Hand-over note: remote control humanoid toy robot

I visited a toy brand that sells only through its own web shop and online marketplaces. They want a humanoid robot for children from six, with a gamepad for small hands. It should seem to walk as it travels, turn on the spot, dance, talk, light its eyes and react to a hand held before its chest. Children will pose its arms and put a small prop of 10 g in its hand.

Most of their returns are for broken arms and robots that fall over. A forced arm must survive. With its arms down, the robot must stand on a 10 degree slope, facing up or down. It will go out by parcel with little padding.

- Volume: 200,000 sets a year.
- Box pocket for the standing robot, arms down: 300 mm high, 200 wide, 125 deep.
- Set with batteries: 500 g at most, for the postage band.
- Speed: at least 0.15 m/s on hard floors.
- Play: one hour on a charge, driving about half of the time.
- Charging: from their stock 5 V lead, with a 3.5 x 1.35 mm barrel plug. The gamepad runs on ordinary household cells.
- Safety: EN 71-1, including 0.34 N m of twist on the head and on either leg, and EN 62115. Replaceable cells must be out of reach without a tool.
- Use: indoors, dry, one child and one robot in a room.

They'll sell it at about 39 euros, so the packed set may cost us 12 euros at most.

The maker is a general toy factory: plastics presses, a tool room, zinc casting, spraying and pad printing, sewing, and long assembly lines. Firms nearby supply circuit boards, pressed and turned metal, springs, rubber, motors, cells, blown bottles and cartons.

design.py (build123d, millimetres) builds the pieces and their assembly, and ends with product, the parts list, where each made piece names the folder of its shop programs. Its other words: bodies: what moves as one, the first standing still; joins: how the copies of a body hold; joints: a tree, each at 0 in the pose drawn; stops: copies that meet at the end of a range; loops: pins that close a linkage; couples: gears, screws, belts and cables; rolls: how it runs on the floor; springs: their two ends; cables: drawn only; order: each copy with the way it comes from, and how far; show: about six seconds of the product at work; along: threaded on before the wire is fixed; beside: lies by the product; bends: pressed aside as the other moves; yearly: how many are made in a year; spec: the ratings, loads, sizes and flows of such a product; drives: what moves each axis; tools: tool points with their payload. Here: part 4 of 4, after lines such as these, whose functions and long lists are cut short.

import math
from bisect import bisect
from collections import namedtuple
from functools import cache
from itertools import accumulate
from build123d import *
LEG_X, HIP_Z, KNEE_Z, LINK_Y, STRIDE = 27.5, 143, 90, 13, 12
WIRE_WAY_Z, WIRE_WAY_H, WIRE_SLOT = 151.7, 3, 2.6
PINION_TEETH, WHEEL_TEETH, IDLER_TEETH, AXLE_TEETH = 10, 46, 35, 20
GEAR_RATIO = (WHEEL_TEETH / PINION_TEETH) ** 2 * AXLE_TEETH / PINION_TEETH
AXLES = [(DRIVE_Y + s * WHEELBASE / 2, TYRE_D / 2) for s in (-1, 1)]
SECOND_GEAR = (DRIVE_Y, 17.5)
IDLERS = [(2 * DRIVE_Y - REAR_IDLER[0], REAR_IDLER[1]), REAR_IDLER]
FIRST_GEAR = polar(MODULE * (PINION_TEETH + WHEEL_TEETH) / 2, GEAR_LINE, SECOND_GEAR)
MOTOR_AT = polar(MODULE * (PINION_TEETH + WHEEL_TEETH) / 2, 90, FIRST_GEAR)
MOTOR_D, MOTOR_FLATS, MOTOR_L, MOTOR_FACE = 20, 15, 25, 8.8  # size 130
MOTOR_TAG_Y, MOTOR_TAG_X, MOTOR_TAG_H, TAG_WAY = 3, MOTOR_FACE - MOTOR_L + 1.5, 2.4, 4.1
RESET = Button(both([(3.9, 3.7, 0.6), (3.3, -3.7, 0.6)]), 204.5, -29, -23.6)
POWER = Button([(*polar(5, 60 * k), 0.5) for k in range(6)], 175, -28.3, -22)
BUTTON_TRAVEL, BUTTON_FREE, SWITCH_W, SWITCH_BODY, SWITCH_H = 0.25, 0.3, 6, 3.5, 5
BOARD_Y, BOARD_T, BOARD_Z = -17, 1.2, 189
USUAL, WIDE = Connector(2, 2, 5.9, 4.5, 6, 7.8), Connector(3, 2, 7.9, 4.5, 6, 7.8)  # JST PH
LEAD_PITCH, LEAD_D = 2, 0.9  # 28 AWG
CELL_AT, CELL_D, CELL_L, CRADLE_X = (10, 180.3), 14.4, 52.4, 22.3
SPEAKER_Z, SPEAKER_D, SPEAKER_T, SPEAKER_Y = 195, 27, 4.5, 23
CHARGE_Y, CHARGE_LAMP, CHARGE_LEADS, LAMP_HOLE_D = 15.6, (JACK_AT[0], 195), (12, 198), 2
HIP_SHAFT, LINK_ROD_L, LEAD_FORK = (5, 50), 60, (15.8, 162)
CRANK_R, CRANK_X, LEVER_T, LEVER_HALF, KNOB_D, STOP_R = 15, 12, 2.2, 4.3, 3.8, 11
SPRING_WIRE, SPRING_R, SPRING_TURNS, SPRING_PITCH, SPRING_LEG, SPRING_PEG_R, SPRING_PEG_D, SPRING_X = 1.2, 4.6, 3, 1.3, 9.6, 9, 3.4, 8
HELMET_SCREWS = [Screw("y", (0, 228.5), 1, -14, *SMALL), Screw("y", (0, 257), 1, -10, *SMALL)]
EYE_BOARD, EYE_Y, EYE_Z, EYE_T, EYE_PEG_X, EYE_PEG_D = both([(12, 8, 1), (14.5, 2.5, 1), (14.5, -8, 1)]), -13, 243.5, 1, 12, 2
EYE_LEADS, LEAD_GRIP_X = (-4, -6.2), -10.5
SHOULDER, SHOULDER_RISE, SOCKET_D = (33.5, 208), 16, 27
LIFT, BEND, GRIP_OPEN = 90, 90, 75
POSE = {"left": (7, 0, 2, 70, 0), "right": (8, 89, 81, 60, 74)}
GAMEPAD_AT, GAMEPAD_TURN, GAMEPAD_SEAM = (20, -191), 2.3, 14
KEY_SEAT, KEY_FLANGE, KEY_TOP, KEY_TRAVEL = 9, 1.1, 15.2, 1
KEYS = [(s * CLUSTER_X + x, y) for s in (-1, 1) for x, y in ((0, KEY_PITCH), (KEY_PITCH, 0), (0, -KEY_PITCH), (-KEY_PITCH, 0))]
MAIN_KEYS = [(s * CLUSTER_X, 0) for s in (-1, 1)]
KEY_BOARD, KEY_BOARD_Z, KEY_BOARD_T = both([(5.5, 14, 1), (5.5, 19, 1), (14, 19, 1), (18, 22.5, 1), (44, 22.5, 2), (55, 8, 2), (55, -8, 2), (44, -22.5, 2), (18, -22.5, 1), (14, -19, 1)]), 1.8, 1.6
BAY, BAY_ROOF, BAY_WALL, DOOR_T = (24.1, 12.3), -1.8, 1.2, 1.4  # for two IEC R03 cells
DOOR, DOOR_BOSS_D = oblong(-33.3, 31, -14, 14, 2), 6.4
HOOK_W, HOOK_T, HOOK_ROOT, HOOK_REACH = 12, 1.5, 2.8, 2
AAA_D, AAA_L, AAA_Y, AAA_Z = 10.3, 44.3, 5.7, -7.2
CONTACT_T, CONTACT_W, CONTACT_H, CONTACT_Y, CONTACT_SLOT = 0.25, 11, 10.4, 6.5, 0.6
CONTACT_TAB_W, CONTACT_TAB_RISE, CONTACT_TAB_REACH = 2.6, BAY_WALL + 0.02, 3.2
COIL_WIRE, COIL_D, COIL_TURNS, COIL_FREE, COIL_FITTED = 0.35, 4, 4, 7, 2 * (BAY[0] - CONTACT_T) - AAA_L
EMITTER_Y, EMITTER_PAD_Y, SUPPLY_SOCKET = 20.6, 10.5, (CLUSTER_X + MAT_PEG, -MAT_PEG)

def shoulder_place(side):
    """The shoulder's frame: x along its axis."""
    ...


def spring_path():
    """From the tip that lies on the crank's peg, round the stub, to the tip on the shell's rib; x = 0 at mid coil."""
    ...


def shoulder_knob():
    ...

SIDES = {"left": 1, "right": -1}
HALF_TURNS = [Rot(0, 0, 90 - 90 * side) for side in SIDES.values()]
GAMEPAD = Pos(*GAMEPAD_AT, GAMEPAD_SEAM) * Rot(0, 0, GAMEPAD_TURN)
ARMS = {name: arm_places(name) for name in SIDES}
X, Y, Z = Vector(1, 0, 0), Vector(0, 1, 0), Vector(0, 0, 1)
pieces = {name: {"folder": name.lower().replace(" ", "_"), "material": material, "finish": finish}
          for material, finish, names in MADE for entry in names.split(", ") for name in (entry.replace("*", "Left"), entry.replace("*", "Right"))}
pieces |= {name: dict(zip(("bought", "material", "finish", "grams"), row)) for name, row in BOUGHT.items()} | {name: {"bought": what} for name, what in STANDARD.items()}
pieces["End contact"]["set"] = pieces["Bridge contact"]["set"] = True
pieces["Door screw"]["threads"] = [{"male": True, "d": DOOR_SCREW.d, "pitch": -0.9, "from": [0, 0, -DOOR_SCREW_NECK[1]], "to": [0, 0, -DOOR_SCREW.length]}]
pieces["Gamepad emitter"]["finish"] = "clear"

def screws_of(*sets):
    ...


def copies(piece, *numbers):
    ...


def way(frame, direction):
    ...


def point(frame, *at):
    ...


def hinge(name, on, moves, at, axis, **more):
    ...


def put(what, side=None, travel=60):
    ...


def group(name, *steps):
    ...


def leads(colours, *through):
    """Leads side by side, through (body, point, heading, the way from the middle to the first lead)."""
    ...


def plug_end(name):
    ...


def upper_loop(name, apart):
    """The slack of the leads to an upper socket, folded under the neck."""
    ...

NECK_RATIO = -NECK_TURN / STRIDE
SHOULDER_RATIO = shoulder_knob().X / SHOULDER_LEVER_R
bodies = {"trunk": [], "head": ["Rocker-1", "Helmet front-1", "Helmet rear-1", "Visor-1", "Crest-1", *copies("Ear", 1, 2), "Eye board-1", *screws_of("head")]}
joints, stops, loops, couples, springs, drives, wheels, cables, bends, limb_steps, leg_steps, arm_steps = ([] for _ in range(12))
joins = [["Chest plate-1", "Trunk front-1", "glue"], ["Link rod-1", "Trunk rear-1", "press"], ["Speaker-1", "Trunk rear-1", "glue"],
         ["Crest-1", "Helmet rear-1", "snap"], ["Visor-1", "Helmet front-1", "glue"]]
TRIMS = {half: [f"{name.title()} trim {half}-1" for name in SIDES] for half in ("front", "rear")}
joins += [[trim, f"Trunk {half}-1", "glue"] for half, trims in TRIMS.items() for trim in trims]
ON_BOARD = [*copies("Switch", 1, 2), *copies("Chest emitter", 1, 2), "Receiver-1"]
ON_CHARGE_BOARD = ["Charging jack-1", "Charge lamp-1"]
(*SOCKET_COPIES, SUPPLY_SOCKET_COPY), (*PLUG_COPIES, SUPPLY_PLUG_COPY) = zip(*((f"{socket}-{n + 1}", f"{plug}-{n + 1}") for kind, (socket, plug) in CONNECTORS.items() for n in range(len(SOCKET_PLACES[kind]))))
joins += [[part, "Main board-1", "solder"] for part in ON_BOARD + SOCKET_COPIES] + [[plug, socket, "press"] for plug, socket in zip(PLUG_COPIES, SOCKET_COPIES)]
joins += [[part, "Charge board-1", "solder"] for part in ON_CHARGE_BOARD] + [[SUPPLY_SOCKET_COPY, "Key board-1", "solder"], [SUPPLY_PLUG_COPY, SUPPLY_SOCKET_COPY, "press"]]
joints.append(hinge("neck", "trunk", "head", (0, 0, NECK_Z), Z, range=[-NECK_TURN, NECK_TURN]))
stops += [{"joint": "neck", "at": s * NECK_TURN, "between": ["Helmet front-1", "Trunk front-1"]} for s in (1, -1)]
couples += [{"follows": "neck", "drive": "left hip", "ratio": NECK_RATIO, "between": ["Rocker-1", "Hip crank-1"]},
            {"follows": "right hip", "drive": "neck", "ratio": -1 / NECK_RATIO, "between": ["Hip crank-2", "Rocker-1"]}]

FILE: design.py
for n, (name, side) in enumerate(SIDES.items(), 1):
    own = lambda *parts: [f"{name.title()} {part}-1" for part in parts]
    x, out, arm, (front, rear) = side * LEG_X, X * side, ARMS[name], (2 * n - 1, 2 * n)

    # Leg
    bodies[f"{name} thigh"] = [*own("thigh outer", "thigh inner", "thigh panel"), f"Hip crank-{n}", *screws_of(f"{name} thigh", f"{name} hip")]
    bodies[f"{name} link"] = [f"Leg link-{n}"]
    bodies[f"{name} shin"] = [*own("shin outer", "shin inner"), f"Gearbox case-{n}", f"Gearbox lid-{n}", f"Motor-{n}", *copies("Gear pin", front, rear), f"Link pin-{n}",
                              *screws_of(f"{name} shin", f"{name} gearbox")]
    joints += [hinge(f"{name} hip", "trunk", f"{name} thigh", (x, 0, HIP_Z), X, range=[-STRIDE, STRIDE]),
               hinge(f"{name} knee", f"{name} thigh", f"{name} shin", (x, 0, KNEE_Z), X, range=[-STRIDE, STRIDE]),
               hinge(f"{name} link", "trunk", f"{name} link", (x, LINK_Y, HIP_Z), X, range=[-STRIDE, STRIDE])]
    loops.append({"between": [f"{name} link", f"{name} shin"], "at": [x, LINK_Y, KNEE_Z], "axis": X})
    stops += [{"joint": f"{name} hip", "at": s * STRIDE, "between": [f"Hip crank-{n}", shell]} for s, shell in ((1, "Trunk front-1"), (-1, "Trunk rear-1"))]
    tip, _, _, end = spring_path()
    springs.append({"copy": f"Hip spring-{n}", "from": ["trunk", end + (side * SPRING_X, 0, HIP_Z)], "to": [f"{name} thigh", tip + (side * SPRING_X, 0, HIP_Z)]})

    # Drive: each shaft, its place, its copies, and the shaft that it follows with their two gears
    wheel = lambda k: [f"Axle gear-{k}", f"Axle-{k}", f"Wheel-{k}", f"Tyre-{k}"]
    train = [("wheel", AXLES[0], wheel(front), AXLE_TEETH, None, None), ("front idler", IDLERS[0], [f"Idler gear-{front}"], IDLER_TEETH, 0, AXLE_TEETH),
             ("second gear", SECOND_GEAR, [f"Step gear-{rear}"], PINION_TEETH, 1, IDLER_TEETH), ("first gear", FIRST_GEAR, [f"Step gear-{front}"], PINION_TEETH, 2, WHEEL_TEETH),
             ("rotor", MOTOR_AT, [f"Pinion-{n}", f"Motor rotor-{n}"], PINION_TEETH, 3, WHEEL_TEETH), ("rear idler", IDLERS[1], [f"Idler gear-{rear}"], IDLER_TEETH, 2, PINION_TEETH),
             ("rear wheel", AXLES[1], wheel(rear), AXLE_TEETH, 5, IDLER_TEETH)]
    for shaft, at, parts, teeth, mate, mate_teeth in train:
        bodies[f"{name} {shaft}"] = parts
        joints.append(hinge(f"{name} {shaft}", f"{name} shin", f"{name} {shaft}", (x, *at), X))
        if mate_teeth:
            couples.append({"follows": f"{name} {shaft}", "drive": f"{name} {train[mate][0]}", "ratio": -mate_teeth / teeth, "between": [parts[0], train[mate][2][0]]})
    drives.append({"joint": f"{name} wheel", "by": [f"Motor-{n}", f"Motor rotor-{n}"], "rated": 0.014, "peak": 0.045, "speed": round(6 * 8000 / GEAR_RATIO)})
    wheels += [[f"{name} wheel", f"Tyre-{front}"], [f"{name} rear wheel", f"Tyre-{rear}"]]
    joins.append([f"Pinion-{n}", f"Motor rotor-{n}", "press"])
    for k in (front, rear):
        joins += [[f"{a}-{k}", f"{b}-{k}", "press"] for a, b in (("Wheel", "Axle"), ("Axle gear", "Axle"), ("Tyre", "Wheel"))]
        limb_steps.append(group(f"axle {k}", put(f"Axle-{k}"), put(f"Wheel-{k}", -X, 15), put(f"Tyre-{k}", -X, 15), put(f"Axle gear-{k}", X, 15)))
    limb_steps += [
        group(f"{name} motor", put([f"Motor-{n}", f"Motor rotor-{n}"]), put(f"Pinion-{n}", X, 10)),
        group(f"{name} gearbox", put(f"Gearbox case-{n}"), put(copies("Gear pin", front, rear), X, 25), put(f"@axle {front}", X, 30), put(f"@axle {rear}", X, 30),
              put(copies("Idler gear", front, rear), X, 15), put(f"@{name} motor", X, 40), put(f"Step gear-{rear}", X, 15), put(f"Step gear-{front}", X, 15), put(f"Gearbox lid-{n}", X, 15),
              put(screws_of(f"{name} gearbox"), -X, 30)),
        group(f"{name} leg", put(own("shin outer")), put(f"@{name} gearbox", -out, 45), put(f"Link pin-{n}", -out, 20), put(own("thigh outer"), -out, 30), put(f"Leg link-{n}", -out, 20),
              put(own("thigh inner"), -out, 30), put(own("shin inner"), -out, 40), put(screws_of(f"{name} shin"), -out, 45), put(screws_of(f"{name} thigh"), out, 30))]
    leg_steps += [put(f"@{name} leg", out, 20), put(own("thigh panel"), out, 8), put(screws_of(f"{name} hip"), out, 20)]

    # The motor's leads climb through shin, knee and thigh, enter the pelvis over the hip, and lie in a loop above their fork
    shin, thigh, near = f"{name} shin", f"{name} thigh", LEAD_D / 2 + 0.05
    in_trunk = lambda at, heading, apart: ("trunk", (side * at[0], *at[1:]), (side * heading[0], *heading[1:]), Vector(apart[0], side * apart[1], side * apart[2]) * near)
    cables += leads(("red", "black"), (shin, (x + MOTOR_TAG_X, MOTOR_AT[0], MOTOR_AT[1] + MOTOR_FLATS / 2 + MOTOR_TAG_H), Z, Y * MOTOR_TAG_Y), (shin, (x - 7, 1, 66), (0.5, -0.6, 1), (0.5, 0.7, 0)),
                    (shin, (x, -8.5, 76), Z, X * near), (thigh, (x, -10, KNEE_Z - 1), Z, X * near), (thigh, (x, -16.5, 110), Z, X * near), (thigh, (x, -14, 130), (0, 0.25, 1), X * near),
                    (thigh, (x + side * 4, -7.5, 147), (0, 0.8, 1), X * near), (thigh, (x - side, 0, WIRE_WAY_Z), -out, Y * side * near), (thigh, (x - side * 6, 0, WIRE_WAY_Z), -out, Y * side * near),
                    *(in_trunk(*row) for row in (((17.8, 0, WIRE_WAY_Z), (-1, 0, 0), (0, 1, 0)), ((14.8, 0, 155), (0, 0, 1), (0, 1, 0)), ((LEAD_FORK[0], 0, LEAD_FORK[1]), (0, 0, 1), (0.9, 0, 0)),
                                                 ((18, 5, 167), (0.4, 1, 0), (1, -0.4, 0)), ((14, 14, 167), (-1, 0, 0), (0, 1, 0)), ((8, 8, 167), (0, -1, 0), (-1, 0, 0)),
                                                 ((12.5, 0.5, 169), (1, -0.2, 0.6), (0, -1, 0)), ((15.7, -1.5, 174), (0, -0.3, 1), (1, -0.5, 0)))), plug_end(f"{name} motor"))

    # Arm. Each joint that a hand sets has a ring, which rides with the nearer link and rubs on the further one; only the shoulder's rides with the pad and rubs on the shaft.
    _, lift, elbow, _, thumb = POSE[name]
    (swing_ring, wrist_ring), (lift_ring, elbow_ring), thumb_ring = copies("Swivel ring", front, rear), copies("Hinge ring", front, rear), f"Thumb ring-{n}"
    links = {"shoulder": [f"Shoulder shaft-{n}"], "pad": [*own("pad front", "pad rear"), swing_ring, lift_ring], "upper arm": [*own("upper arm outer", "upper arm inner"), elbow_ring],
             "forearm": [*own("forearm outer", "forearm inner"), wrist_ring], "hand": [*own("hand", "palm"), f"Thumb pin-{n}", thumb_ring], "thumb": own("thumb")}
    bodies |= {f"{name} {link}": parts + screws_of(f"{name} {link}") for link, parts in links.items()}
    reach = abs(NECK_RATIO) * SHOULDER_RATIO * STRIDE
    joints.append(hinge(f"{name} shoulder", "trunk", f"{name} shoulder", arm.pad.position, way(arm.pad, X), range=[-reach, reach]))
    couples.append({"follows": f"{name} shoulder", "drive": "neck", "ratio": side * SHOULDER_RATIO, "between": [f"Shoulder shaft-{n}", "Rocker-1"]})
    past_the_ear = {"after": {f"{name} lift": SHOULDER_RISE - lift}} if lift < SHOULDER_RISE else {}
    for axis, on, moves, frame, about, grip, more in (
            ("swing", "shoulder", "pad", arm.pad, -X, [swing_ring, f"Shoulder shaft-{n}"], past_the_ear),
            ("lift", "pad", "upper arm", arm.upper, Y * -side, [lift_ring, *own("upper arm outer")], {"range": [-lift, LIFT - lift]}),
            ("elbow", "upper arm", "forearm", arm.fore, -X, [elbow_ring, *own("forearm inner")], {"range": [-elbow, BEND - elbow]}),
            ("wrist", "forearm", "hand", arm.hand, Z * side, [wrist_ring, *own("hand")], {}),
            ("thumb", "hand", "thumb", arm.thumb, Y * side, [thumb_ring, *own("thumb")], {"range": [-thumb, GRIP_OPEN - thumb]})):
        joints.append(hinge(f"{name} {axis}", f"{name} {on}", f"{name} {moves}", frame.position, way(frame, about), holds_by=grip, **more))
    back_of_hand, outer, upper, behind = way(arm.hand, out), way(arm.fore, out), way(arm.upper, out), way(arm.pad, Y)
    limb_steps += [
        group(f"{name} hand", put(own("palm")), put(thumb_ring, back_of_hand, 15), put(own("thumb"), -back_of_hand, 25), put(f"Thumb pin-{n}", way(arm.hand, -Y), 15), put(own("hand"), back_of_hand, 30),
              put(screws_of(f"{name} hand"), -back_of_hand, 25), put(wrist_ring, way(arm.hand, Z), 8)),
        group(f"{name} forearm", put(own("forearm outer")), put(f"@{name} hand", -outer, 30), put(own("forearm inner"), -outer, 30), put(screws_of(f"{name} forearm"), -outer, 25)),
        group(f"{name} elbow cheek", put(own("upper arm inner")), put(elbow_ring, upper, 20)),
        group(f"{name} upper arm", put(own("upper arm outer")), put(f"@{name} forearm", -upper, 30), put(f"@{name} elbow cheek", -upper, 30), put(screws_of(f"{name} upper arm"), -upper, 25)),
        group(f"{name} arm", put(own("pad front")), put(f"@{name} upper arm", behind, 40)),
        group(f"{name} pad back", put(own("pad rear")), put(lift_ring, -behind, 25))]
    arm_steps += [put(swing_ring, way(arm.pad, out), 8), put(f"@{name} arm", -behind, 45), put(f"@{name} pad back", behind, 35), put(screws_of(f"{name} pad"), behind, 35)]

# The other leads. Those in the trunk have slack enough to be plugged while the front is held 40 mm off, and the gamepad's while its shells lie side by side.
on_pad = lambda at, heading, apart: ("trunk", point(GAMEPAD, *at), way(GAMEPAD, Vector(heading)), way(GAMEPAD, Vector(apart)))
cables += leads(("red", "white", "black"), ("trunk", (CELL_L / 2, CELL_AT[0] - 3, CELL_AT[1]), X, Z), ("trunk", (29.2, 3.5, 179.8), (0, -1, -0.3), Z), ("trunk", (24, -6.5, 172), (-1, -0.7, -0.9), (-0.6, 0, 0.9)),
                ("trunk", (14, -12, 164), -X, Z), ("trunk", (7.5, -6.5, 169), (-0.1, 0.8, 1), (1, 0, 0.3)), ("trunk", (7.5, -1.5, 177.5), Z, X * 1.5), plug_end("cell"))
cables += leads(("red", "white", "black"), ("trunk", (CHARGE_LEADS[0], CHARGE_Y - BOARD_T, CHARGE_LEADS[1]), -Y, X * LEAD_PITCH), ("trunk", (10.8, 9.5, 203), Z, X * 1.3), *upper_loop("charger", 1))
cables += leads(("yellow", "black"), ("trunk", (-3.5, SPEAKER_Y - SPEAKER_T, SPEAKER_Z + 3), -Y, X), ("trunk", (-8, 10.5, 203), (-0.3, -0.3, 1), X * 0.6), *upper_loop("speaker", 0.5))
cables += leads(("red", "black"), ("head", (EYE_LEADS[0], EYE_Y + EYE_T, EYE_Z + EYE_LEADS[1]), Y, X * 1.8), ("head", (-7.5, -3.8, 234.6), (-0.6, 0.7, -0.4), (0.5, 0.3, 0)),
                ("head", (LEAD_GRIP_X, 0, HELMET_SCREWS[0].at[1]), -Z, X * 0.5), ("head", (-5.8, -3.2, 224.2), (1, -0.25, -0.25), Y * 0.5), ("head", (-0.8, -3.3, 219), -Z, X * 0.55),
                ("trunk", (-3, -7, 203), -Z, X * 0.55), ("trunk", (-2.5, -9, 178), -Z, X * 0.55), ("trunk", (-5.5, -6, 172), (-0.7, 1, 0), (0.5, 0.3, 0)), ("trunk", (-8.5, -2.5, 177), Z, X * 0.7), plug_end("eyes"))
cables += leads(("red", "black"), on_pad((BAY[0] + CONTACT_TAB_REACH, 0, BAY_ROOF + CONTACT_TAB_RISE + CONTACT_T / 2), X, Y * CONTACT_Y), on_pad((45, 5, -6), X, Y * 0.6), on_pad((59, -7, -6), -Y, X * 0.5),
                on_pad((52, -26, -8), -X, Y * -0.5), on_pad((SUPPLY_SOCKET[0], -17, -9.8), Y, X * -0.6), on_pad((*SUPPLY_SOCKET, KEY_BOARD_Z - USUAL.mated), Z, X * (-USUAL.pitch / 2)))
cables += leads(("red", "black"), on_pad((0, EMITTER_Y - 4, 0), -Y, X * 1.2), on_pad((0, EMITTER_PAD_Y, KEY_BOARD_Z), (0, -1, 0.6), X * 1.2))

for n, (name, button) in enumerate((("reset", RESET), ("power", POWER)), 1):
    bodies[name] = [f"{name.title()} button-1", f"Switch plunger-{n}"]
    joints.append({"name": name, "type": "slide", "on": "trunk", "moves": name, "at": [0, button.face, button.z], "axis": Y, "range": [0, BUTTON_TRAVEL]})

KEY_COPIES = copies("Key", *range(1, len(KEYS) + 1)) + copies("Main key", 1, 2)
for n, (copy, at) in enumerate(zip(KEY_COPIES, KEYS + MAIN_KEYS), 1):
    bodies[f"key {n}"] = [copy]
    joints.append({"name": f"key {n}", "type": "slide", "on": "trunk", "moves": f"key {n}", "at": point(GAMEPAD, *at, KEY_TOP), "axis": -Z, "range": [0, KEY_TRAVEL]})
    bends.append([f"Key mat-{1 + (at[0] > 0)}", copy])

SPRUNG_CONTACTS = {"bridge": ("Contact spring-1", "Bridge contact-1", X), "minus": ("Contact spring-2", "End contact-2", -X)}
joins += [[spring, plate, "solder"] for spring, plate, _ in SPRUNG_CONTACTS.values()]
springs += [{"copy": f"Contact spring-{n}", "from": ["trunk", point(GAMEPAD * turn, CONTACT_T - BAY[0], AAA_Y, AAA_Z)], "to": ["trunk", point(GAMEPAD * turn, CONTACT_T + COIL_FITTED - BAY[0], AAA_Y, AAA_Z)]}
            for n, turn in enumerate(HALF_TURNS, 1)]
limb_steps += [group(name, put(plate), put(spring, way(GAMEPAD, facing_cell), 8)) for name, (spring, plate, facing_cell) in SPRUNG_CONTACTS.items()]
joins += [[plate, "Gamepad bottom-1", "stake"] for plate in ("End contact-1", "End contact-2", "Bridge contact-1")]
for n in (1, 2):
    pills = copies("Carbon pill", *range(5 * n - 4, 5 * n + 1))
    joins += [[f"Key mat-{n}", pill, "overmould"] for pill in pills]
    limb_steps.append(group(f"mat {n}", put(f"Key mat-{n}"), put(pills, -Z, 5)))
gamepad_steps = [put("Gamepad top-1"), put(KEY_COPIES, -Z, 25), put(["@mat 1"], -Z, 25), put(["@mat 2"], -Z, 25), put("@key board", -Z, 25), put(screws_of("key board"), -Z, 20), put("Gamepad emitter-1", -Z, 15),
                 put(SUPPLY_PLUG_COPY, -Z, 15), put("@cell bay", -Z, 30), put(screws_of("gamepad"), -Z, 30), put(copies("AAA cell", 1, 2), -Z, 20),
                 {"put": ["Battery door-1"], "turn": {"at": point(GAMEPAD, DOOR[1][0], 0, DOOR_T - GAMEPAD_SEAM), "axis": way(GAMEPAD, -Y), "angle": 4}, "path": [way(GAMEPAD, -X) * (HOOK_REACH + 0.1), -Z * 15]},
                 put("Door screw-1", -Z, 15)]


def swung_in(what, knob, axis, angle, off_the_knob):
    """Its fork is slipped over a knob of the rocker, and it is then swung down into its half bearings."""
    slipped = Vector(off_the_knob).rotate(Axis((0, 0, 0), axis), angle)
    return {"put": [what], "turn": {"at": knob, "axis": axis, "angle": angle}, "path": [slipped, -Y * 40]}


# The trunk is built in its back, which lies open side up. Each part rests in its seat until the front is laid on; that winds the hip springs up.
order = [
    *limb_steps,
    group("visor", put("Visor-1"), put("Eye board-1", Y, 20)),
    group("head", put("Helmet front-1"), put("@visor", Y, 35), put(copies("Ear", 1, 2), Y, 20), put("Rocker-1", Y, 20), put("Helmet rear-1", Y, 45), put(screws_of("head"), Y, 50), put("Crest-1", Z, 35)),
    *(group(f"{name} crank", put(f"Hip crank-{n}"), put(f"Hip spring-{n}", X * -side, 15)) for n, (name, side) in enumerate(SIDES.items(), 1)),
    group("hips", put("Hip shaft-1"), put("@left crank", X, 30), put("@right crank", -X, 30)),
    group("board", put("Main board-1"), put(ON_BOARD + copies("Switch plunger", 1, 2), -Y, 15), put(SOCKET_COPIES, Y, 15), put("Sensor holder-1", -Y, 15)),
    group("front", put("Trunk front-1"), put("Chest plate-1", -Y, 25), put(TRIMS["front"], -Y, 30), put(["Reset button-1", "Power button-1"], Y, 35), put("@board", Y, 35), put(screws_of("board"), Y, 25),
          put(PLUG_COPIES, Y, 20)),
    group("charge board", put("Charge board-1"), put(ON_CHARGE_BOARD, Y, 15)),
    put("Trunk rear-1"), put(TRIMS["rear"], Y, 30), put("Link rod-1", X, 55), put("Speaker-1", -Y, 45), put("@charge board", -Y, 45), put(screws_of("charge board"), -Y, 35), put("Lithium cell-1", -Y, 35),
    put("@head", -Y, 60),
    *(swung_in(f"Shoulder shaft-{n}", Vector(side * shoulder_knob().X, 0, shoulder_knob().Z), way(shoulder_place(side), X), 45, way(shoulder_place(side), Z) * 6) for n, side in enumerate(SIDES.values(), 1)),
    swung_in("@hips", Vector(0, 0, HIP_Z + CRANK_R), -X, 25, -Z * 7),
    *leg_steps, put("@front", -Y, 60), put(screws_of("trunk"), Y, 50), *arm_steps,
    group("key board", put("Key board-1"), put(SUPPLY_SOCKET_COPY, -Z, 15)),
    group("cell bay", put("Gamepad bottom-1"), put("End contact-1", -Z, 20), put("@minus", -Z, 20), put("@bridge", -Z, 20)),
    group("gamepad", *gamepad_steps), put("@gamepad", Z, 30),
]

product = {
    "name": "Infrared-controlled humanoid toy robot with gamepad",
    "yearly": 200000,
    "pieces": pieces, "bodies": bodies, "joins": joins, "joints": joints, "stops": stops, "loops": loops, "couples": couples, "springs": springs, "bends": bends, "drives": drives,
    "rolls": {"along": -Y, "wheels": wheels},
    "tools": [{"on": f"{name.title()} hand-1", "at": point(arm.hand, -5 * SIDES[name], 0, -20), "payload_kg": 0.01} for name, arm in ARMS.items()],
    "beside": ["Gamepad bottom-1"],
    # Rails. Cell: 3.7 V, 2 A at most, through its protection board to socket J1; it feeds motor driver, amplifier and eyes, 1.9 A at the peak with both feet held.
    # Logic: 3.3 V, 50 mA for controller, sound memory, emitters and receiver, from a regulator that the power button starts and the controller holds on. Off, the robot draws under 10 uA.
    # Charge: 5 V, 0.27 A from the jack through a diode against wrong polarity, by J5 (JST ZH) to a BQ21040. It bears 30 V, reads the cell's thermistor by J1, times out, and lights the charge lamp.
    # Gamepad: 3 V, 50 mA in pulses, from two AAA cells through their contacts and a plug.
    # Left and right motor (0.3 A running): the two bridges of a DRV8833 (2.7 to 10.8 V, 1.5 A), by J3 and J4 and a pair of leads through hip and knee.
    # Each bridge limits its motor to 0.67 A; the controller reads its shunt, and stops a motor that stays at the limit for a second.
    # Eyes (18 lamps, 70 mA): a transistor, by J2 (JST ZH) and a pair through the neck. Speaker (8 ohm, 0.35 A): a PAM8301 on the controller's DAC, by J6 (PicoBlade).
    # Chest emitters, receiver, reset and power switch stand on the main board. There are no brakes or encoders.
    # The power button and the gamepad's stop key put the motor driver to sleep; the reset button does so by the controller's reset pin and a resistor.
    # It ends each step and turn with a short glide, in which the hip springs centre legs, head and arms; at rest the gears' friction holds the feet where they are.
    "cables": cables,
    "order": order,
    "show": [{"light": True, "seconds": 0.4},
             *({"move": {"left hip": hip, "roll": roll}, "seconds": 0.7} for hip, roll in ((-STRIDE, 20), (STRIDE, 50), (-STRIDE, 80), (0, 100))),
             {"move": {"left swing": 70, "left lift": 25, "left elbow": 50, "left wrist": -70, "left thumb": 50, "right swing": 60, "right lift": -45, "right elbow": -40, "right wrist": -60, "right thumb": -50}, "seconds": 1.4},
             {"move": {"roll": 0}, "seconds": 1.4}],
    "spec": {"grams": 450, "volts": 3.7, "run_hours": 1,
             "loads": [{"joint": joint, "newton_metres": 0.34} for joint in ("neck", "left hip", "right hip")]},  # the torque test for toys, EN 71-1
}
